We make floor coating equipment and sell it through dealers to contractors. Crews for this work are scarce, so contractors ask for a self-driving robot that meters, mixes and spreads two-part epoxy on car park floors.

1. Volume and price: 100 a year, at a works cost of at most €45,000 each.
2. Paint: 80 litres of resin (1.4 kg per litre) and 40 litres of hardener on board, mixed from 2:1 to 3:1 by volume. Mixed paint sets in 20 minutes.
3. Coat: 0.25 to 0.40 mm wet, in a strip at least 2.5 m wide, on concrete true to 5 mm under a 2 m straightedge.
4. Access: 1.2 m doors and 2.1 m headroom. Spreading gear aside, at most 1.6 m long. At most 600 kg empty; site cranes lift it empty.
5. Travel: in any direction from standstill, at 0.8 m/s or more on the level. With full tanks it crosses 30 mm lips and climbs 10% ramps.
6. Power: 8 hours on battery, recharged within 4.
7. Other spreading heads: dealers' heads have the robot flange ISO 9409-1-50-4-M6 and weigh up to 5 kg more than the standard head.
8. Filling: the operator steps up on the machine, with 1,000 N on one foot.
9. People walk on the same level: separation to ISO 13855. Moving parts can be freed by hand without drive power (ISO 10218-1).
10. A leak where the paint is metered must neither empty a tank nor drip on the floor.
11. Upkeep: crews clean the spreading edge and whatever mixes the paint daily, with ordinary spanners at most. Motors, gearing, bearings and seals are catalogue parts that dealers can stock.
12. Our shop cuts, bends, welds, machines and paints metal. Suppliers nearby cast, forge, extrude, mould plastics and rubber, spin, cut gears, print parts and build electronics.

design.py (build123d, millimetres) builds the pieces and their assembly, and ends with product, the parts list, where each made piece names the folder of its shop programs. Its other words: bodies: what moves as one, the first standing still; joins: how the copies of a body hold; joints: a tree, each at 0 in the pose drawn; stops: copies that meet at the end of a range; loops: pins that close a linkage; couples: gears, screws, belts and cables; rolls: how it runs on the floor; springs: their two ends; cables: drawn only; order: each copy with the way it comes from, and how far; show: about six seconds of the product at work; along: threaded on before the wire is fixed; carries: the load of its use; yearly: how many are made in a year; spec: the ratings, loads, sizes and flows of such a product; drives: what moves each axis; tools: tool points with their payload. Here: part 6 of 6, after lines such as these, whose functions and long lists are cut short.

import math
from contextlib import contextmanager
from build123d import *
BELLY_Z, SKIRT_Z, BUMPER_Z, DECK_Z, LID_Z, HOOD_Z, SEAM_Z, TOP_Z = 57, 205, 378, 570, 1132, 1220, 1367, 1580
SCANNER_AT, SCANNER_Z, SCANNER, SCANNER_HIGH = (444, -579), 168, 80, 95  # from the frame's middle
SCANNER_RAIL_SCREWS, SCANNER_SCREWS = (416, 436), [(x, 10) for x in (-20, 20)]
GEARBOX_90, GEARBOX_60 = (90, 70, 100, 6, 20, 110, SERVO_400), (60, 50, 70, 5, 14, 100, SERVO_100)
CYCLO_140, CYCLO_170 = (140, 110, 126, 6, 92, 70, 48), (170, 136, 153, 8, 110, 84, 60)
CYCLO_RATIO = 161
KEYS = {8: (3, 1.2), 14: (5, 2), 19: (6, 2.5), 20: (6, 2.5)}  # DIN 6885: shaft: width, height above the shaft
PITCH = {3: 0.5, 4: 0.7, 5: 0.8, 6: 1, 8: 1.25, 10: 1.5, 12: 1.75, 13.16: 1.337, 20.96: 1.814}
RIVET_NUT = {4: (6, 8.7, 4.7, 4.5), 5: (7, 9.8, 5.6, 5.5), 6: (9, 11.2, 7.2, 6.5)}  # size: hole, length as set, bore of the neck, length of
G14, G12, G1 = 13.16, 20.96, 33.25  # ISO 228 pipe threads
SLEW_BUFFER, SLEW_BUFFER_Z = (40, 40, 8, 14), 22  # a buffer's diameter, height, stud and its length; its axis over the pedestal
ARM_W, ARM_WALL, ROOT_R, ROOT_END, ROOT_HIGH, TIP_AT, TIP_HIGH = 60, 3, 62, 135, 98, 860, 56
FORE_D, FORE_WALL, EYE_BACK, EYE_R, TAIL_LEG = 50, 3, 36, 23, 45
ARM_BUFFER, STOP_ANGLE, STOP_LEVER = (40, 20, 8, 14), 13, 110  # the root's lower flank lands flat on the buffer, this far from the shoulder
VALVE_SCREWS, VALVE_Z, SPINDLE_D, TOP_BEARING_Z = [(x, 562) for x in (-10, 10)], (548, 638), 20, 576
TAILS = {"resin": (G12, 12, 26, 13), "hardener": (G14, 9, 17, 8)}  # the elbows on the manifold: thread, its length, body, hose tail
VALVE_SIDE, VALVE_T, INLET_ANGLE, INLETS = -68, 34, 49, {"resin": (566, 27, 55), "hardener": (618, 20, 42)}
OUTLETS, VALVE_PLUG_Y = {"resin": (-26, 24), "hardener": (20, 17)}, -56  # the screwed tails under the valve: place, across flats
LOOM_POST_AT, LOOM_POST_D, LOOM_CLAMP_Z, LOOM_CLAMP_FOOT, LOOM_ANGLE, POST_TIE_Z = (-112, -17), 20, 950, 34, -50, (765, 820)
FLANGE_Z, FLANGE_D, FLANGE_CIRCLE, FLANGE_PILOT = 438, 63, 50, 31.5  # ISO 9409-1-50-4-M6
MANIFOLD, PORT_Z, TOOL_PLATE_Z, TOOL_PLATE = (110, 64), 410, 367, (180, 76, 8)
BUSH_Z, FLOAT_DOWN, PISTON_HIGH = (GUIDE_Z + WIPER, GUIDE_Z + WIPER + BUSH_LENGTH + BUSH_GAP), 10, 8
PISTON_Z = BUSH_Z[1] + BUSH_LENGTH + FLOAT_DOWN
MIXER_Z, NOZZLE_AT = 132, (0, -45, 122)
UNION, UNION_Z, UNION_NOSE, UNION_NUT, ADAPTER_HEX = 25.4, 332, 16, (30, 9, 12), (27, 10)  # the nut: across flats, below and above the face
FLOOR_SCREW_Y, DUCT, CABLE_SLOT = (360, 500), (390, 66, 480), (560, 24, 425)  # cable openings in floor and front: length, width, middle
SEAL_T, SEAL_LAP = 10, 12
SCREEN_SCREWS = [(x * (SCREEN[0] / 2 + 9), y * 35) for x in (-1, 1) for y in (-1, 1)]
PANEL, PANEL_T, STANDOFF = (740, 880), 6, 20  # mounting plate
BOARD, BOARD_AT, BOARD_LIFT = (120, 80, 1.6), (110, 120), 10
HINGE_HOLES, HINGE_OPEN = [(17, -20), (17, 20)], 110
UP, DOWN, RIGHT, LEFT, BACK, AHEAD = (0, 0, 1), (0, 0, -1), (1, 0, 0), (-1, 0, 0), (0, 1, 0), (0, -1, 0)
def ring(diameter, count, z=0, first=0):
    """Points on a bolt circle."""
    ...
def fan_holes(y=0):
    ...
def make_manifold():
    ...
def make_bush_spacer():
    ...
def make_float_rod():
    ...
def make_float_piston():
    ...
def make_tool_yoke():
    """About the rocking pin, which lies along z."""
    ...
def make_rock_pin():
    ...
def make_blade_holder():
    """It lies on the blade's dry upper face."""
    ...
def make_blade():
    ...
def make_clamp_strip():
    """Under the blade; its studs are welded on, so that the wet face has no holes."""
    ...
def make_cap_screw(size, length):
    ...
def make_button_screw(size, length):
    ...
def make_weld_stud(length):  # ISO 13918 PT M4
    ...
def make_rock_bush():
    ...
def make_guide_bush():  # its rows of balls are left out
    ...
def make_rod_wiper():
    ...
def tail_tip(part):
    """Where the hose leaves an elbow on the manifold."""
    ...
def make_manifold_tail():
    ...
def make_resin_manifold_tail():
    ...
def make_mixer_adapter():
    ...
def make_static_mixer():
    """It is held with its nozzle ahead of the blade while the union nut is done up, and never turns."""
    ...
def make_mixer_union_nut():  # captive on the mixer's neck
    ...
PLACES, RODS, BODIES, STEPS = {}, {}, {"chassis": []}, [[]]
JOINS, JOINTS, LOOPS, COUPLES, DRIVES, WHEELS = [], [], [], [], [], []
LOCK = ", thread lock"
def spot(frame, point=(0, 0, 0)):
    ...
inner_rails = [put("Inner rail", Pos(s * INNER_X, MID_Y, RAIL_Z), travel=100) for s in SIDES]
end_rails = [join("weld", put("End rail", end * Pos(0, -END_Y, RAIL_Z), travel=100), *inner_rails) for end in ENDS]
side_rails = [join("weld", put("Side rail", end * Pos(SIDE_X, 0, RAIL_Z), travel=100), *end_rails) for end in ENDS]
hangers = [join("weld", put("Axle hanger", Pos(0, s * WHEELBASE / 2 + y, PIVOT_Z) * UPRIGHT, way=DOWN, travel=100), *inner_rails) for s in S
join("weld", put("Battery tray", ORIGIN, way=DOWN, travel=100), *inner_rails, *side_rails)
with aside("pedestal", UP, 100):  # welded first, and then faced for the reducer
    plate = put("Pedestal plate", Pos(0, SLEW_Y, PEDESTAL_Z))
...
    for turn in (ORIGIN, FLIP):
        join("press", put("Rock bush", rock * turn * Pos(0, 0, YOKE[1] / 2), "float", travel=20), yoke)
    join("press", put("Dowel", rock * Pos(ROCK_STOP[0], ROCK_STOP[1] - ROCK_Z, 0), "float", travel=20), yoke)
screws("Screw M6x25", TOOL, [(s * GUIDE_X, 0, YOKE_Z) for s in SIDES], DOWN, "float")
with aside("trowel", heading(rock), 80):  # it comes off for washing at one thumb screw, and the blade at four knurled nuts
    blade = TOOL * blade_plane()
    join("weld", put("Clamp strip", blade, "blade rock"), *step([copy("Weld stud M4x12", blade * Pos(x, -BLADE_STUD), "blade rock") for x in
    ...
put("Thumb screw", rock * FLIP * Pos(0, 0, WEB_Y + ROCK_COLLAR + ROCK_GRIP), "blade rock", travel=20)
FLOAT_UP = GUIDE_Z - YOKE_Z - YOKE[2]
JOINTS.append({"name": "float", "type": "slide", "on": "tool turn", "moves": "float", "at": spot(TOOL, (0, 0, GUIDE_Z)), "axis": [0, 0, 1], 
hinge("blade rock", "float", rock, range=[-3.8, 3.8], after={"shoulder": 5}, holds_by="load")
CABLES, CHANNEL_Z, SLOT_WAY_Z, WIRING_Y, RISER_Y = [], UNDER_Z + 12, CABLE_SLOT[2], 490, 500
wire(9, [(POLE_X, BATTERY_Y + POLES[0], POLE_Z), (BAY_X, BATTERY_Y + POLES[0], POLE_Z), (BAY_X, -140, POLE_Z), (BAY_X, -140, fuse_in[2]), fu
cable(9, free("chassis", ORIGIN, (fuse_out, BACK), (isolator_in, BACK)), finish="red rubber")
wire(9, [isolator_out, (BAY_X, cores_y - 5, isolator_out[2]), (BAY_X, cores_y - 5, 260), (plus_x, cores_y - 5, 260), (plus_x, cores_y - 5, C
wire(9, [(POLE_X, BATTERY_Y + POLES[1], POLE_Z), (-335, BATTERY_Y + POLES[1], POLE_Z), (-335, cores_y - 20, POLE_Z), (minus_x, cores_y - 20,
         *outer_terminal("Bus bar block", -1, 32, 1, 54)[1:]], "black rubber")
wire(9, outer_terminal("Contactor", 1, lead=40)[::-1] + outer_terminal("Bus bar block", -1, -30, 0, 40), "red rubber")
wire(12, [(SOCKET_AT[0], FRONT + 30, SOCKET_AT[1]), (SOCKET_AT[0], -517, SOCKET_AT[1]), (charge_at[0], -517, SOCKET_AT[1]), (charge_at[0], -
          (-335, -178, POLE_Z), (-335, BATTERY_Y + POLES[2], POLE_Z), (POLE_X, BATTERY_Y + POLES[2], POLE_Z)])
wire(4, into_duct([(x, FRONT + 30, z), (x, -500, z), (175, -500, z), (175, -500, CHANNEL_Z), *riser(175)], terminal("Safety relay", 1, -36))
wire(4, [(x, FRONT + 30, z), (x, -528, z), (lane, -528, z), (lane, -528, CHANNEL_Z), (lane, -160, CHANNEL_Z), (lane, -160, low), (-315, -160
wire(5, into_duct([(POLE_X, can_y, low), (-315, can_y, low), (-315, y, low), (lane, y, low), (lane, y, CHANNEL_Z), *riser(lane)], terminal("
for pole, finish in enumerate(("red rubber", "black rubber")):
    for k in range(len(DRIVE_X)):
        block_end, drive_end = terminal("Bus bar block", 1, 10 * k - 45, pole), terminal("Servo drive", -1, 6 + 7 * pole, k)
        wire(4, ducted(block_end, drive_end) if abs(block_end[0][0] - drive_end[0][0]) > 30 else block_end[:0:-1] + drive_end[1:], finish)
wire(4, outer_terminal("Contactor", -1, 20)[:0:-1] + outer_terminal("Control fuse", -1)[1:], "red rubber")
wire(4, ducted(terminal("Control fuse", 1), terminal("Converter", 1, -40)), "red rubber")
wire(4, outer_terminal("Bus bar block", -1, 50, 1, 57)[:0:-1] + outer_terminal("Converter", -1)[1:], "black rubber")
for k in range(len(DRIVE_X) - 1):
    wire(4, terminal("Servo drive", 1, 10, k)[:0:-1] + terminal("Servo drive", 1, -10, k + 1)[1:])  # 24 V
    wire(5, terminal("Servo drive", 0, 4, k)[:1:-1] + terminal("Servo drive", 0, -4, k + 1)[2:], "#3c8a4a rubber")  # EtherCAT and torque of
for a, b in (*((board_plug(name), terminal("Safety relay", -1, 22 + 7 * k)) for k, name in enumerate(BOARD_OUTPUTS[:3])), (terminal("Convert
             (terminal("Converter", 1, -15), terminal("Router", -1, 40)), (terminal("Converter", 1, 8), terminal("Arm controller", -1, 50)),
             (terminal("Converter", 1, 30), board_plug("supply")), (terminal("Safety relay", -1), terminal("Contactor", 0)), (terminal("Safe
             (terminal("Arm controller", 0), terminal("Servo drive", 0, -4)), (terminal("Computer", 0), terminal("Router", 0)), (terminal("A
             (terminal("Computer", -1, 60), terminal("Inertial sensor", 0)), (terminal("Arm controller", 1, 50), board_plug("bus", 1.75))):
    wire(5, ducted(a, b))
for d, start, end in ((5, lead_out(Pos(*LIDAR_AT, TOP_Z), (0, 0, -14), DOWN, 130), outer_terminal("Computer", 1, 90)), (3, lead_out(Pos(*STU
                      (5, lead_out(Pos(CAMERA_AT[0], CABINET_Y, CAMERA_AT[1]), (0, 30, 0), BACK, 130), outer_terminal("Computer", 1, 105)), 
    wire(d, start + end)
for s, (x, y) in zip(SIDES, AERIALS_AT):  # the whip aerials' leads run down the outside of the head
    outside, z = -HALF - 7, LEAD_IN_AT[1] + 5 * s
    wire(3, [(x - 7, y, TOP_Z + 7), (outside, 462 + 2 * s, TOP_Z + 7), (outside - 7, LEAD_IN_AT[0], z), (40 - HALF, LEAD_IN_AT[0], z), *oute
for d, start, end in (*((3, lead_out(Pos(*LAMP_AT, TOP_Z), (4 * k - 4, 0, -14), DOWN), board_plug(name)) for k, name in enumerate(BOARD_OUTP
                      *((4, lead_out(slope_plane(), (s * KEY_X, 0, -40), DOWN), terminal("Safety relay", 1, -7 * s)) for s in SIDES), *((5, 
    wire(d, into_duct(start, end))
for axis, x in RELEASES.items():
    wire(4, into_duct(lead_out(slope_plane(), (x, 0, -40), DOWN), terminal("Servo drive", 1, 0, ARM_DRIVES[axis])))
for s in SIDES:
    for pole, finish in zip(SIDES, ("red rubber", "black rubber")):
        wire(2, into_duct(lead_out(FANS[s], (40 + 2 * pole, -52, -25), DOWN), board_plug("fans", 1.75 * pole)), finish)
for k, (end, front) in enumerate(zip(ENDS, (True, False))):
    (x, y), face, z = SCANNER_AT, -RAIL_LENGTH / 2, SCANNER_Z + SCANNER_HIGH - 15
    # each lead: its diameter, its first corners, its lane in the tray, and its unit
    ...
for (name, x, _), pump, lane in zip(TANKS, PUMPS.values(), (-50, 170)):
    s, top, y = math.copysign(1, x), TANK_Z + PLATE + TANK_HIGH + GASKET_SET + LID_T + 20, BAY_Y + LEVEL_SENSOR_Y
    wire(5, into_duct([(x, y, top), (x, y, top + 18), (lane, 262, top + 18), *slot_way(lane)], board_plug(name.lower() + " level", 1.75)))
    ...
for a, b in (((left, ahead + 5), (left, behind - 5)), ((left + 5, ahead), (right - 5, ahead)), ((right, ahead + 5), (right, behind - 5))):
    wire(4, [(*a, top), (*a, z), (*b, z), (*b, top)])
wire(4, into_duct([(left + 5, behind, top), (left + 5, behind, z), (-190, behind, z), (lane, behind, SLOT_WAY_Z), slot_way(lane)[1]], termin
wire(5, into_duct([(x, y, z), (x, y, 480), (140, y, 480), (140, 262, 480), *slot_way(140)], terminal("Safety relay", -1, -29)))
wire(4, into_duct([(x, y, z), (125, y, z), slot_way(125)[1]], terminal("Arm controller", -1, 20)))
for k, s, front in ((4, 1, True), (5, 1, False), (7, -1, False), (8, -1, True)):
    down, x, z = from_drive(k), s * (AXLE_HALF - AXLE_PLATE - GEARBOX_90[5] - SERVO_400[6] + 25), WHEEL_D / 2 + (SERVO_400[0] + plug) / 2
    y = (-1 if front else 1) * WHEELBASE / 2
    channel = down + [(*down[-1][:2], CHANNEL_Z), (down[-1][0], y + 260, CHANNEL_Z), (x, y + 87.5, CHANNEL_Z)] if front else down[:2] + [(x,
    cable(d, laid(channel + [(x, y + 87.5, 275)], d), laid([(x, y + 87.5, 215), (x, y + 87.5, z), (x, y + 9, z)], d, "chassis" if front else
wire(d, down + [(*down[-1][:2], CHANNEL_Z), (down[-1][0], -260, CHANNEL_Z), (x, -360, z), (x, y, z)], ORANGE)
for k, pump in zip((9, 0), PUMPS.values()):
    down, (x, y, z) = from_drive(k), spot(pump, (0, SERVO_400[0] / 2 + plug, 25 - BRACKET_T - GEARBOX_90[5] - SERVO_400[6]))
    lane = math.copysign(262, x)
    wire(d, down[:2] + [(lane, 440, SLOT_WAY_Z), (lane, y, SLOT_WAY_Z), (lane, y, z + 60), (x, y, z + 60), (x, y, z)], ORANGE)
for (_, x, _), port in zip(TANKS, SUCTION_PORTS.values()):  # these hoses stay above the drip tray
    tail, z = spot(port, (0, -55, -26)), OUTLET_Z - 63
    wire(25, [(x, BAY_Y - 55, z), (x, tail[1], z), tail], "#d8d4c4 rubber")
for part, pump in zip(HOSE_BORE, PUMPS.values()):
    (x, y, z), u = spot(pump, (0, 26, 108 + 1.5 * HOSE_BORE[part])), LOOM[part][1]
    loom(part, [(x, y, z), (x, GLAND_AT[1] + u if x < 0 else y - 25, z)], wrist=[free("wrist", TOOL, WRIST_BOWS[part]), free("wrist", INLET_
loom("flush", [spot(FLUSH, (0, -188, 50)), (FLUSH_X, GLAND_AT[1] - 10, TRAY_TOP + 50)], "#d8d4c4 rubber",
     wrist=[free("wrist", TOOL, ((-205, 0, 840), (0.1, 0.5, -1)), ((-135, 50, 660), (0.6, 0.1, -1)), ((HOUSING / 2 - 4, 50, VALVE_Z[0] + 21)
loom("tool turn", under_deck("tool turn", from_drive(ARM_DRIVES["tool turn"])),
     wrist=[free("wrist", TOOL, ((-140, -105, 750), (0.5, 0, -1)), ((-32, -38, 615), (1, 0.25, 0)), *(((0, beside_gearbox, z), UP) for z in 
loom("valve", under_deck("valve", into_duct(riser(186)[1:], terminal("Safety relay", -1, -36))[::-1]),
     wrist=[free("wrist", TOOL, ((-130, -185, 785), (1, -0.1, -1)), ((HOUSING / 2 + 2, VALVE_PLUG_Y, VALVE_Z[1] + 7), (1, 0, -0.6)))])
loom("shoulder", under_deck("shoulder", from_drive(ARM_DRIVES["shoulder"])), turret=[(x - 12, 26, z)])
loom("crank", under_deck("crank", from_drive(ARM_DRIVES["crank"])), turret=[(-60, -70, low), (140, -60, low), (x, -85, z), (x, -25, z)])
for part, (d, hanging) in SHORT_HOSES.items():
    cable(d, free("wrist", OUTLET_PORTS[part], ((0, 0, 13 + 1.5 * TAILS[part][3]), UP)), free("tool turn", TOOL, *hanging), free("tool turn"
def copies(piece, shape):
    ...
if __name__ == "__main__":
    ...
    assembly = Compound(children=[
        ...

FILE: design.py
        *copies("Float rod", make_float_rod()),  # Float rod
        *copies("Guide bush", make_guide_bush()),  # Guide bush
        *copies("Rod wiper", make_rod_wiper()),  # Rod wiper
        *copies("Bush spacer", make_bush_spacer()),  # Bush spacer
        *copies("Float piston", make_float_piston()),  # Float piston
        *copies("Manifold", make_manifold()),  # Manifold
        *copies("Manifold tail", make_manifold_tail()),  # Manifold tail
        *copies("Resin manifold tail", make_resin_manifold_tail()),  # Resin manifold tail
        *copies("Mixer adapter", make_mixer_adapter()),  # Mixer adapter
        *copies("Static mixer", make_static_mixer()),  # Static mixer
        *copies("Mixer union nut", make_mixer_union_nut()),  # Mixer union nut
        *copies("Tool yoke", make_tool_yoke()),  # Tool yoke
        *copies("Rock bush", make_rock_bush()),  # Rock bush
        *copies("Rock pin", make_rock_pin()),  # Rock pin
        *copies("Blade holder", make_blade_holder()),  # Blade holder
        *copies("Blade", make_blade()),  # Blade
        *copies("Clamp strip", make_clamp_strip()),  # Clamp strip

        *copies("Weld stud M4x12", make_weld_stud(12)),  # Weld stud M4x12
        *copies("Screw M8x12, thread lock", make_cap_screw(8, 12)),  # Screw M8x12, thread lock
        *copies("Screw M8x20, thread lock", make_cap_screw(8, 20)),  # Screw M8x20, thread lock
        *copies("Screw M5x16, thread lock", make_cap_screw(5, 16)),  # Screw M5x16, thread lock
        *copies("Screw M6x16, thread lock", make_cap_screw(6, 16)),  # Screw M6x16, thread lock
        *copies("Button screw M5x12, thread lock", make_button_screw(5, 12)),  # Button screw M5x12, thread lock
        *copies("Button screw M4x12", make_button_screw(4, 12)),  # Button screw M4x12
        *copies("Button screw M5x16, thread lock", make_button_screw(5, 16)),  # Button screw M5x16, thread lock
        *copies("Button screw M5x16", make_button_screw(5, 16)),  # Button screw M5x16
        *copies("Screw M6x40, thread lock", make_cap_screw(6, 40)),  # Screw M6x40, thread lock
        *copies("Screw M6x20, thread lock", make_cap_screw(6, 20)),  # Screw M6x20, thread lock
        *copies("Button screw M6x10, thread lock", make_button_screw(6, 10)),  # Button screw M6x10, thread lock
        *copies("Button screw M4x6, thread lock", make_button_screw(4, 6)),  # Button screw M4x6, thread lock
        *copies("Button screw M4x8, thread lock", make_button_screw(4, 8)),  # Button screw M4x8, thread lock
        *copies("Button screw M6x50, thread lock", make_button_screw(6, 50)),  # Button screw M6x50, thread lock
        *copies("Button screw M4x8", make_button_screw(4, 8)),  # Button screw M4x8
        *copies("Screw M3x6", make_cap_screw(3, 6)),  # Screw M3x6
        *copies("Button screw M6x16, thread lock", make_button_screw(6, 16)),  # Button screw M6x16, thread lock
        *copies("Button screw M4x10, thread lock", make_button_screw(4, 10)),  # Button screw M4x10, thread lock
        *copies("Screw M8x25, thread lock", make_cap_screw(8, 25)),  # Screw M8x25, thread lock
        *copies("Screw M6x30, thread lock", make_cap_screw(6, 30)),  # Screw M6x30, thread lock
        *copies("Screw M8x30, thread lock", make_cap_screw(8, 30)),  # Screw M8x30, thread lock
        *copies("Screw M10x90, thread lock", make_cap_screw(10, 90)),  # Screw M10x90, thread lock
        *copies("Screw M6x14, thread lock", make_cap_screw(6, 14)),  # Screw M6x14, thread lock
        *copies("Screw M5x14, thread lock", make_cap_screw(5, 14)),  # Screw M5x14, thread lock
        *copies("Screw M4x16, thread lock", make_cap_screw(4, 16)),  # Screw M4x16, thread lock
        *copies("Screw M5x20, thread lock", make_cap_screw(5, 20)),  # Screw M5x20, thread lock
        *copies("Screw M5x40, thread lock", make_cap_screw(5, 40)),  # Screw M5x40, thread lock
        *copies("Screw M12x35, thread lock", make_cap_screw(12, 35)),  # Screw M12x35, thread lock
        *copies("Screw M12x70, thread lock", make_cap_screw(12, 70)),  # Screw M12x70, thread lock
        *copies("Screw M12x55, thread lock", make_cap_screw(12, 55)),  # Screw M12x55, thread lock
        *copies("Screw M12x70", make_cap_screw(12, 70)),  # Screw M12x70
        *copies("Screw M6x80, thread lock", make_cap_screw(6, 80)),  # Screw M6x80, thread lock
        *copies("Screw M6x25, thread lock", make_cap_screw(6, 25)),  # Screw M6x25, thread lock
    ])


# ================================================================ product
PINK, DARK, GREY, ALU, ZINC, STEEL, BLACK = "#f25cb4 paint", "#3c3f41 paint", "#5c6263 paint", "aluminium", "zinc steel", "stainless steel", "black plastic"
S235, DC01, C45, A6061, V2A = "mild steel S235", "steel DC01", "steel C45", "aluminium 6061-T6", "stainless steel 304"


def made(material, finish, *names, **more):
    return {name: {"folder": name.lower().replace(" ", "_"), "material": material, "finish": finish, **more} for name in names}


def thread(size, spots, way, depth, male=False, pitch=None):
    return [{"male": male, "d": size, "pitch": pitch or PITCH[size], "from": list(p), "to": [a + b * depth for a, b in zip(p, way)]} for p in spots]


def bought(name, finish, grams, threads=(), material="steel", **more):
    return {"bought": name, "material": material, "finish": finish, "grams": grams, **({"threads": list(threads)} if threads else {}), **more}


def neck(size, length):
    return thread(size, [(0, 0, 0)], DOWN, length, True, 1.5)


def pipe(size, start, way, depth, male=False):
    return thread(size, [start], way, depth, male, {G14: 1.337, G12: 1.814, G1: 2.309, UNION: 1.814}[size])


def servo_pieces(watts, torque, grams):
    name = f"servo motor 48 V {watts} W, {torque} N m, 3000 rpm, with {torque} N m brake and multi-turn absolute encoder"
    return {f"Servo {watts} case": bought(name, "#2b2d30 paint", 0.75 * grams, material=ALU), f"Servo {watts} rotor": bought(name, "steel", 0.25 * grams)}


def gearbox_pieces(size, gearbox, ratio, torque, grams, finish):
    name, motor = f"planetary gearbox {size}, {ratio} to 1, {torque} N m, hollow keyed output", gearbox[6]
    return {f"Gearbox {size} case": bought(name, finish, 0.8 * grams, thread(motor[3], ring(motor[2], 4, -gearbox[5], 45), UP, 12)),
            f"Gearbox {size} output": bought(name, "steel", 0.11 * grams), f"Gearbox {size} input": bought(name, "steel", 0.09 * grams)}


def reducer_pieces(reducer, ratio, torque, tilt, grams, inputs, threads=()):
    size = reducer[0]
    name = f"cycloidal reducer {size}, {ratio} to 1, {torque} N m, sealed, with cross roller bearing for {tilt} N m"
    return {f"Reducer {size} case": bought(name, "blackened steel", 0.52 * grams, thread(reducer[3], ring(reducer[2], 12, -reducer[6]), UP, 18)),
            f"Reducer {size} output": bought(name, "steel", 0.43 * grams, threads), **{f"Reducer {size} {piece}": bought(name, "steel", 0.05 * grams) for piece in inputs}}


def unit(name, **parts):
    """The parts of one bought unit: piece=(finish, grams, threads, material)."""
    return {piece.replace("_", " "): bought(name, *rest) for piece, rest in parts.items()}


MODULE_NAMES = {"Servo drive": ("EtherCAT servo drive 48 V, 20 A, 60 A peak, with safe torque off, safe speed and position, dynamic braking, and brake output with a release input", 650), "Contactor": ("DC contactor 48 V 150 A with precharge, 24 V coil with diode", 600),
                "Bus bar block": ("distribution block 150 A with ten ways, 25 A fuses or links", 350), "Control fuse": ("fuse 16 A 80 V in its holder", 60), "Converter": ("DC converter 48 V to 24 V, 15 A", 800), "Arm controller": ("motion controller, EtherCAT master, 24 V 15 W", 1100),
                "Safety relay": ("configurable safety relay 24 V, PL e, with inputs for two scanners, two contact edges and six switches, field switching, delayed stop and eight contacts", 500), "Inertial sensor": ("inertial sensor, CAN, 24 V 1 W", 90), "Computer": ("fanless industrial computer 24 V 60 W", 2600),
                "Router": ("industrial router with five-port switch, 24 V 8 W", 450), "Isolator": ("battery isolator switch 48 V 200 A", 350), "Main fuse": ("fuse 125 A 80 V in its holder", 150)}
PIECES = {
    **made(S235, DARK, "Side rail", "End rail", "Inner rail", "Axle hanger", "Battery tray", "Pedestal post", "Pedestal plate", "Deck post", "Upright", "Cross tube", "Resin bearer", "Hardener bearer", "Top bearer", "Axle beam", "Pivot sleeve", "Axle end plate", "Scanner bracket",
           "Gland bracket", "Lifting lug", "Neck stay", "Bulkhead stay"),
    **made(S235, GREY, "Bumper bow", "Side tab", "Rear tab", "Bumper plate", "Belly pan"),
    **made(S235, ZINC, "Drip tray", "Drip tray end", "Slew lug", "Pump bracket", "Axle prop", "Shoulder motor plate", "Elbow motor plate", "Elbow link"),
    **made(S235, GREY, "Upper rod", "Fore rod"),
    **made(C45, "blackened steel", "Hub housing", "Wheel axle", "Pivot pin", "Elbow pin", "Wrist pin", "Spindle"),
    **made(DC01, PINK, "Front skirt", "Rear skirt", "Battery door", "Deck wall", "Right panel", "Left panel", "Hood spine", "Hood lid", "Cabinet floor", "Cabinet shell", "Cabinet front", "Cabinet top", "Louvre panel",
           "Service panel", "Head shell", "Head side", "Stop recess", "Screen flap", "Flap cheek", "Shoulder cover", "Elbow cover"),
    **made(DC01, "#55585a paint", "Bulkhead", "Turret front", "Turret back"),
    **made("aluminium 5052-H32", ALU, "Mounting plate", "Cable tray", "Filter box"),
    **made("aluminium 5052-H32", PINK, "Deck top"),
    **made("FR4", "green plastic", "Output board"),
    **made(V2A, STEEL, "Resin tank shell", "Hardener tank shell", "Resin tank floor", "Hardener tank floor", "Resin tank lid", "Hardener tank lid", "Resin tank rim", "Hardener tank rim", "Filler neck", "Blade holder", "Clamp strip"),
    **made("stainless steel 303", STEEL, "Deck prop", "Rock pin", "Rod washer", "Anchor spacer", "Tail spacer", "Wrist rod spacer"),
    **made("hardened shaft steel", "chrome", "Float rod"),
    **made("stainless spring steel 301", STEEL, "Blade"),
    **made("stainless steel 304", STEEL, "Float spring"),
    **made(A6061, ALU, "Slew motor adapter", "Turret base", "Shoulder cheek", "Elbow cheek", "Stop post", "Crank", "Wrist plate", "Spindle housing", "Slew stop", "Arm head", "Wrist eye", "Bush spacer"),
    **made(A6061, GREY, "Arm root", "Forearm tube", "Tail leg", "Tail block", "Elbow lug", "Tool plate", "Guide post"),
    **made(A6061, "#3c3f41 anodised aluminium", "Manifold", "Tool yoke", "Loom post"),
    **made("aluminium 5052-H32", GREY, "Arm shell"),
    **made("phosphor bronze", "bronze", "Float piston"),
    **{name: {"bought": ("ISO7380 " if name.startswith("Button") else "ISO4762 ") + name.removesuffix(LOCK).split()[-1]} for name in PLACES if name.startswith(("Screw M", "Button screw M"))},
    **{name: {"bought": "BEARING " + name.split()[1]} for name in PLACES if name.startswith("Bearing")},
    **{name: bought(f"panel nut M{size} x 1.5", ZINC, size // 2, thread(size, [(0, 0, 0)], UP, 4, pitch=1.5)) for name in PLACES if name.startswith("Panel nut") for size in [int(name[11:])]},
    **{f"Circlip {size}": bought(f"shaft circlip DIN 471 {size} x {thick}", "blackened steel", round(size * size / 330, 1), material="spring steel") for size, thick in ((15, 1), (20, 1.2), (25, 1.2))},
    **{f"Pulley {teeth} bore {bore}": bought(f"timing pulley HTD 5M, {teeth} teeth, 15 mm belt, {flanges} flanges, bore {bore}, keyway", ALU, grams, thread(5, [(bore / 2 + KEYS[bore][1] + 0.3, 0, 4)], RIGHT, 16.2 - bore / 2 - KEYS[bore][1]), ALU)
       for teeth, flanges, bore, grams in ((36, "no", 14, 115), (24, "two", 14, 60), (24, "two", 19, 50))},
    **{f"Rivet nut M{size}": bought(f"blind rivet nut M{size}, countersunk, sheet 0.5-3, steel", ZINC, grams, thread(size, [(0, 0, -RIVET_NUT[size][1])], UP, RIVET_NUT[size][3])) for size, grams in ((4, 1.1), (5, 1.6), (6, 3.4))},
    **{name: bought(text, "#8d9296 plastic", grams, material="PC-ABS V0") for name, (text, grams) in MODULE_NAMES.items()},
    "Set screw" + LOCK: {"bought": "ISO4026 M5x6"}, "Post stud" + LOCK: {"bought": "ISO4026 M10x30"}, "Jam nut": {"bought": "ISO4035 M12"}, "Lock nut": {"bought": "ISO7040 M12"}, "Dowel": {"bought": "ISO2338 6x20"},
    "Closed rivet nut M6": bought("closed blind rivet nut M6 with a seal under its head, sheet 0.5-3, steel", ZINC, 5.2, thread(6, [(0, 0, RIVET_NUT[6][3] - RIVET_NUT[6][1])], DOWN, 11)),
    "Sealing washer": bought("bonded seal M6, 6.7 x 11 x 1", ZINC, 0.4),
    "Thumb screw": bought("knurled thumb screw DIN 653 M6 x 10, stainless", STEEL, 20, thread(6, [(0, 0, 0)], DOWN, 10, True), V2A),
    "Knurled nut": bought("knurled nut DIN 466 M4, stainless", STEEL, 7, thread(4, [(0, 0, 0)], UP, 9.5), V2A),
    **{f"Weld stud M4x{length}": bought(f"weld stud ISO 13918 PT M4 x {length}, stainless", STEEL, round(0.09 * length, 1), thread(4, [(0, 0, 0.7)], UP, length - 0.7, True), V2A) for length in (12, 40)},
    **{f"Spring pin 6x{length}": bought(f"slotted spring pin ISO 8752 6 x {length}", "blackened steel", round(0.135 * length, 1), material="spring steel") for length in (FORE_D, ARM_W)},
    "Plate standoff": bought("hexagon standoff M6 x 20, tapped through", ZINC, 9, thread(6, [(0, 0, 0)], UP, STANDOFF)),
    "Board standoff": bought("hexagon standoff M3 x 10, male and female", "brass", 2, thread(3, [(0, 0, 0)], DOWN, 6, True) + thread(3, [(0, 0, BOARD_LIFT)], DOWN, 7), "brass"),
    "Wheel key": bought("parallel key DIN 6885 A 6 x 6 x 28", "steel", 7.5), "Spindle key": bought("parallel key DIN 6885 A 5 x 5 x 20", "steel", 3.7),
    "Hub seal": bought("rotary shaft seal 35 x 52 x 7, type AS, nbr", "black rubber", 18, material="rubber"),
    "Pivot bush": bought("flanged composite bush 25 x 28 x 21.5, flange 35", "tin-plated steel", 24), "Link bush": bought("flanged composite bush 25 x 28 x 11.5, flange 35", "tin-plated steel", 15),
    "Wrist bush": bought("flanged composite bush 15 x 17 x 17, flange 23", "tin-plated steel", 8), "Rock bush": bought("flanged polymer bush 12 x 14 x 9, flange 20", "dark grey plastic", 0.8, material="PA6-GF30"),
    "Guide bush": bought("linear ball bush KH 1630 PP, 16 x 24 x 30, sealed and greased", "steel", 28),
    "Rod wiper": bought("rod wiper 16 x 24 x 5, polyurethane lip in a steel case", "black rubber", 2.5, material="polyurethane"),
    "Axle buffer": bought("rubber buffer 40 x 40, tapped M8", "black rubber", 75, thread(8, [(0, 0, 0)], DOWN, 12), "rubber"),
    **{name: bought(f"polyurethane buffer {d} x {high}, 90 Shore A, {load} kN, stud M{stud}", "black rubber", grams, thread(stud, [(0, 0, 0)], DOWN, length, True), "polyurethane")
       for name, (d, high, stud, length), load, grams in (("Arm buffer", ARM_BUFFER, 10, 50), ("Slew buffer", SLEW_BUFFER, 10, 80))},
    **unit("rod end M12, male, right-hand, bore 12, 19 kN", Rod_end=(ZINC, 59, thread(12, [(0, 0, -21)], DOWN, 33, True)), Rod_end_ball=("chrome", 26)),
    **servo_pieces(100, 0.32, 750), **servo_pieces(400, 1.27, 1800), **servo_pieces(750, 2.39, 3400),
    **gearbox_pieces(90, GEARBOX_90, 32, 120, 3400, ALU), **gearbox_pieces(60, GEARBOX_60, 50, 30, 1100, "#2b2d30 paint"),
    **reducer_pieces(CYCLO_140, CYCLO_RATIO, 260, 1100, 6400, ("input", "hollow input"), thread(8, ring(CYCLO_140[5], 8), DOWN, 18)), **reducer_pieces(CYCLO_170, CYCLO_RATIO, 490, 2400, 11000, ("input",)),
    "Timing belt": bought("timing belt HTD 5M, 5 mm pitch, 15 wide, endless, 500 long, 100 teeth", "black rubber", 26, material="rubber", flexible=True),
    **unit("Mecanum wheel 254 mm, eight polyurethane rollers on 12 mm pins, 350 kg", Left_mecanum_hub=("#6f6d68 paint", 8500, (), ALU), Right_mecanum_hub=("#6f6d68 paint", 8500, (), ALU), Mecanum_roller=("#8f8a7c rubber", 420, (), "polyurethane")),
    "Hub cap": bought("hub cap 88, ribbed plug", BLACK, 25, material="LDPE"),
    **unit("metering gear pump 30 cm3 a turn, 16 bar, with relief valve and PTFE seals", Gear_pump=(STEEL, 3600, pipe(G1, (0, -20, 95), DOWN, 20) + pipe(G12, (0, 26, 95), DOWN, 16) + pipe(G14, (0, 50, 65), AHEAD, 12), V2A), Gear_pump_shaft=("steel", 400)),
    "Delivery tail": bought("hose tail G1/2 with captive seal, hose 10 mm, stainless", STEEL, 50, pipe(G12, (0, 0, 0), DOWN, 12, True), V2A),
    "Resin delivery tail": bought("hose tail G1/2 with captive seal, hose 16 mm, stainless", STEEL, 55, pipe(G12, (0, 0, 0), DOWN, 12, True), V2A),
    "Resin manifold tail": bought("swivel elbow hose tail G1/2 with captive seal and check valve, hose 13 mm, stainless", STEEL, 150, pipe(G12, (0, 0, 0), DOWN, 12, True), V2A),
    "Manifold tail": bought("swivel elbow hose tail G1/4 with captive seal and check valve, hose 8 mm, stainless", STEEL, 45, pipe(G14, (0, 0, 0), DOWN, 9, True), V2A),
    "Suction elbow": bought("swivel elbow hose tail G1 with captive seal, hose 19 mm, stainless", STEEL, 260, pipe(G1, (0, 0, 0), UP, 16, True), V2A),
    "Pressure transmitter": bought("pressure transmitter 16 bar, G1/4 with captive seal, 4 to 20 mA", STEEL, 80, pipe(G14, (0, 0, 0), DOWN, 10, True), V2A),
    "Tank nipple": bought("weld nipple G1 x 40, stainless, thread sealed with PTFE tape", STEEL, 100, pipe(G1, (0, 0, 0), UP, 16, True), V2A),
    "Tank strainer": bought("push-in thimble strainer 26 x 70, slotted, stainless", STEEL, 45, material=V2A),
    **{f"{name} lid gasket": bought(f"self-adhesive EPDM foam strip 8 x 3, {length} long", "black rubber", grams, material="foam") for name, length, grams in (("Resin", 1440, 5), ("Hardener", 1030, 4))},
    "Lid breather": bought("breather vent M12 with a splash-tight membrane", BLACK, 4, neck(12, 10), "PA6"),
    "Filler cap": bought("push-on cap for 40 mm tube, EPDM, with a vacuum valve", "black rubber", 15, material="rubber EPDM"),
    "Filler sleeve": bought("pipe grommet for 40 mm tube in a 46 mm socket, EPDM", "black rubber", 13, material="rubber EPDM"),
    **unit("motorised ball valve G1, female, DN 25, stainless; actuator 24 V 5 W, 4 N m and 6 at stall, which shuts it in 5 s when its supply fails",
           Ball_valve_body=(STEEL, 800, pipe(G1, (0, 0, 37), DOWN, 16) + pipe(G1, (0, 0, -37), UP, 16), V2A), Ball_valve_ball=(STEEL, 80, (), V2A)),
    "Leak switch": bought("optical leak switch 24 V 15 mA in a stainless case, which opens when it is wetted", STEEL, 40, material=V2A),
    "Lid knob": bought("mushroom knob 40, tapped M6", BLACK, 20, thread(6, [(0, 0, 0)], UP, 12), "bakelite"),
    "Flush unit": bought("solvent canister 5 L with diaphragm pump 24 V 40 W, low and full float switches and a filler socket", "white plastic", 1500, material="HDPE"),
    "Dispensing valve": bought("twin dispensing valve with flush port, tapped G1/2 and G1/4, solenoids 24 V 10 W", "#34362f paint", 650, [tapped for part, (size, length, *_) in TAILS.items() for tapped in
                               pipe(size, (VALVE_SIDE, INLETS[part][0], VALVE_T / 2), RIGHT, length + 3) + pipe(size, (OUTLETS[part][0], VALVE_Z[0], VALVE_T / 2), BACK, length + 3)], ALU),
    "Resin inlet elbow": bought("swivel elbow G1/2 with captive seal and crimped ferrule, hose 16 mm, stainless", STEEL, 200, pipe(G12, (0, 0, 0), DOWN, 12, True), V2A),
    "Hardener inlet elbow": bought("swivel elbow G1/4 with captive seal and crimped ferrule, hose 10 mm, stainless", STEEL, 75, pipe(G14, (0, 0, 0), DOWN, 9, True), V2A),
    "Resin outlet tail": bought("hose tail G1/2 with captive seal, hose 13 mm, stainless", STEEL, 52, pipe(G12, (0, 0, 0), DOWN, 12, True), V2A),
    "Hardener outlet tail": bought("hose tail G1/4 with captive seal, hose 8 mm, stainless", STEEL, 22, pipe(G14, (0, 0, 0), DOWN, 9, True), V2A),
    "Mixer adapter": bought("long stud adapter G1/2 to face seal size 10, with captive PTFE seals, stainless", STEEL, 160,
                            pipe(G12, (0, 0, TOOL_PLATE_Z + TOOL_PLATE[2]), UP, 12, True) + pipe(UNION, (0, 0, UNION_Z), UP, UNION_NOSE, True), V2A),
    **unit("static mixer 14 x 200 with grid elements, elbow nozzle and face seal union nut size 10, stainless", Static_mixer=(STEEL, 320, (), V2A),
           Mixer_union_nut=(STEEL, 55, pipe(UNION, (0, 0, UNION_Z + UNION_NUT[2]), DOWN, UNION_NUT[2] + 3), V2A)),
    "Battery": bought("lithium iron phosphate battery 48 V 100 Ah with protection board, thermistors, CAN, and a 40 A fused charge port that its pilot input switches on", "#25384f paint", 46000),
    "Corner scanner": bought("safety laser scanner 270 degrees, type 3, PL d, protective field 5 m, paired safety outputs and Ethernet, 24 V 6 W", BLACK, 800, thread(5, [(*p, SCANNER_HIGH) for p in SCANNER_SCREWS], DOWN, 10), ALU),
    "Obstacle sensor": bought("ultrasonic obstacle sensor, CAN, 24 V 1 W", "#241a1f plastic", 150, material="PC"),
    "Safety edge": bought("self-adhesive contact edge 25 x 23 with moulded corners, 2350 long, 12 mm overtravel, 8k2 end resistor", "#4a4a4a rubber", 650, material="rubber EPDM"),
    "Charging socket": bought("charging socket 58 V 50 A, M48, with shrouded contacts and two pilot contacts", "#45383c plastic", 120, neck(48, 30), "PA6-GF30 V0"),
    "Grommet": bought("rubber grommet for an 8 mm hole, 8 x 5, 1.5 mm panel", "black rubber", 0.5, material="rubber", flexible=True),
    **{name: bought(f"self-adhesive closed-cell EPDM foam cable entry {length + 2 * SEAL_LAP} x {width + 2 * SEAL_LAP} x {SEAL_T}", "black rubber", grams, material="foam")
       for name, (length, width, _), grams in (("Duct seal", DUCT, 55), ("Slot seal", CABLE_SLOT, 40))},
    **{name: bought(f"self-adhesive slotted wiring duct 40 x 40, {length} long", "#8d9296 plastic", grams, material="PVC") for name, length, grams in (("Upright duct", 800, 150), ("Cross duct", 650, 140))},
    "Filter mat": bought("filter mat G3, 12 thick, 137 x 735", "#34363a rubber", 30, material="foam"),
    "Lead block": bought("rubber grommet for a 40 x 28 opening, two leads, 2 mm panel", "black rubber", 10, material="rubber", flexible=True),
    "Loom clamp": bought("rubber-lined pipe clamp 44, stud M8", "blackened steel", 75, thread(8, [(0, 0, -LOOM_CLAMP_FOOT)], DOWN, 14, True)),
    "Hose gland": bought("cable gland M63 with a split multi-hole insert", BLACK, 90, neck(63, 15), "PA6"),
    **unit("signal lamp, three colours, 24 V 3 W, on a folding stem", Signal_lamp_stem=("chrome", 180, neck(22, 14), "PC"), Signal_lamp_lens=("white plastic", 70, (), "PC")),
    "Stub aerial": bought("stub aerial 433 MHz", "#d9d9d6 plastic", 30, neck(12, 10), "ASA"), "Whip aerial": bought("whip aerial, 4G and WLAN", "#9a9a9a paint", 25, neck(12, 10)),
    "Navigation lidar": bought("navigation lidar 360 degrees, 24 V 8 W", "#2a2226 plastic", 500, neck(25, 14), "PC"),
    "Camera": bought("panel camera 24 V 3 W", "#3a3d44 plastic", 160, neck(40, 30), "PC"),
    "Level sensor": bought("ultrasonic level sensor M18, three-wire, 24 V 45 mA, 4 to 20 mA", BLACK, 45, neck(18, 12), "PBT-GF30"),
    "Key switch": bought("key switch 22 mm, 1 NO", "chrome", 60, neck(22, 40), "PA6"),
    **unit("guarded push button switch 22 mm, spring return, 1 NO, 24 V 3 A, IP65", Release_button_body=(BLACK, 30, neck(22, 40), "PA6"), Release_button_cap=("#e8c21a plastic", 3, (), "PA6")),
    **unit("one-piece mushroom stop switch, M22 neck, two break contacts, IP65", Stop_button_body=(BLACK, 42, neck(22, 47), "PA6"), Stop_button_head=("red plastic", 14, (), "PA6")),
    "Stop button disc": bought("yellow legend disc 64 for a stop button", "#e8c21a plastic", 4, material="PC"),
    "Touch panel": bought("touch panel 7 inch, 24 V 8 W", BLACK, 600, thread(4, [(*p, 0) for p in SCREEN_SCREWS], UP, 6.5), "PC-ABS"),
    "Diamond pin": bought("diamond dowel pin 6 x 20, hardened and ground, with an oversize shank", "steel", 3.8),
    "Weld nut": bought("hexagon weld nut DIN 929 M5", "steel", 1.7, thread(5, [(0, 0, 0)], UP, 4), "mild steel S235"),
    **{name: bought("cable tie 4.8 x 250", "white plastic", 1.4, material="PA6", flexible=True) for name in ("Cable tie", "Loom tie", "Motor tie")},
    "Post tie": bought("cable tie 4.8 x 160", BLACK, 0.9, material="PA6", flexible=True),
    **unit("axial fan 120 x 120 x 25, 24 V 4 W, 135 m3/h", Fan_frame=(BLACK, 100, thread(4, [(*p, 0) for p in fan_holes()], DOWN, 25), "PBT-GF30"), Fan_rotor=("dark grey plastic", 70, (), "PBT-GF30")),
    **unit("torque hinge 60 x 50, 5 N m, with stop", Torque_hinge_fixed_leaf=(PINK, 75, thread(4, [(-x, y, 0) for x, y in HINGE_HOLES], UP, 5), "zinc"), Torque_hinge_moving_leaf=(PINK, 70, thread(4, [(x, y, 0) for x, y in HINGE_HOLES], UP, 5), "zinc")),
    **unit("weld-on leaf hinge 220, bare steel", Door_hinge_fixed_leaf=(DARK, 105, (), DC01), Door_hinge_moving_leaf=(DARK, 85, (), DC01)),
    **unit("quarter-turn panel latch with wing handle, detent and cranked cam", Door_latch_body=("chrome", 85, neck(22, 5.5), "zinc"), Door_latch_handle=("chrome", 30, thread(4, [(0, 0, -8.5)], UP, 10), "zinc"), Door_latch_cam=(ZINC, 40)),
}

product = {
    "name": "Floor coating construction robot on Mecanum wheels",
    "yearly": 100,
    "pieces": PIECES,
    "bodies": BODIES,
    "joins": JOINS,
    "joints": JOINTS,
    "loops": LOOPS,
    "couples": COUPLES,
    "drives": DRIVES,
    "stops": [{"joint": "float", "at": -FLOAT_DOWN, "between": ["Float piston-1", "Guide bush-2"]}, {"joint": "float", "at": FLOAT_UP, "between": ["Tool yoke-1", "Guide post-1"]}],
    "springs": [{"copy": f"Float spring-{k + 1}", "from": ["float", spot(guide, (0, 0, PISTON_Z + PISTON_HIGH))], "to": ["tool turn", spot(guide, (0, 0, TOOL_PLATE_Z))]} for k, guide in enumerate(guides)],
    "rolls": {"along": [0, -1, 0], "wheels": WHEELS},
    "carries": [{"on": ["Resin tank floor-1"], "newtons": 1100}, {"on": ["Hardener tank floor-1"], "newtons": 400}],  # 80 L of resin and 40 L of hardener
    "tools": [{"on": "Spindle-1", "at": spot(TOOL, (0, 0, FLANGE_Z)), "payload_kg": 5}],  # beside the 5 kg of spindle, mixer and blade
    "cables": CABLES,
    "order": STEPS[0],
    "show": [{"move": {"slew": -15, "resin pump": 285, "hardener pump": 95}, "seconds": 0.7},
             {"move": {"shoulder": 12, "crank": 3, "float": -FLOAT_DOWN}, "seconds": 0.5},
             {"move": {"roll": -250, "tool turn": 180}, "seconds": 1.5},
             {"move": {"shoulder": 0, "crank": 0, "float": 0}, "seconds": 0.5},
             {"move": {"slew": 78, "resin pump": 2052, "hardener pump": 684}, "seconds": 4, "steady": True}],
    "spec": {"grams": 500000, "volts": 48, "watts": 500, "run_hours": 8,
             "loads": [{"on": "Deck top-1", "newtons": 1000, "way": [0, 0, -1], "at": [-330, -400, DECK_Z]}],  # a man who steps up to fill the tanks
             "flows": [{"of": fluid, "bar": 16, "in": spot(PORTS[part] * Pos(-4, 0, 0), tail_tip(part)), "out": spot(TOOL * Pos(0, 0, 4), NOZZLE_AT), "bore": bore} for part, fluid, bore in (("resin", "epoxy resin", 8), ("hardener", "hardener", 5))]},
}
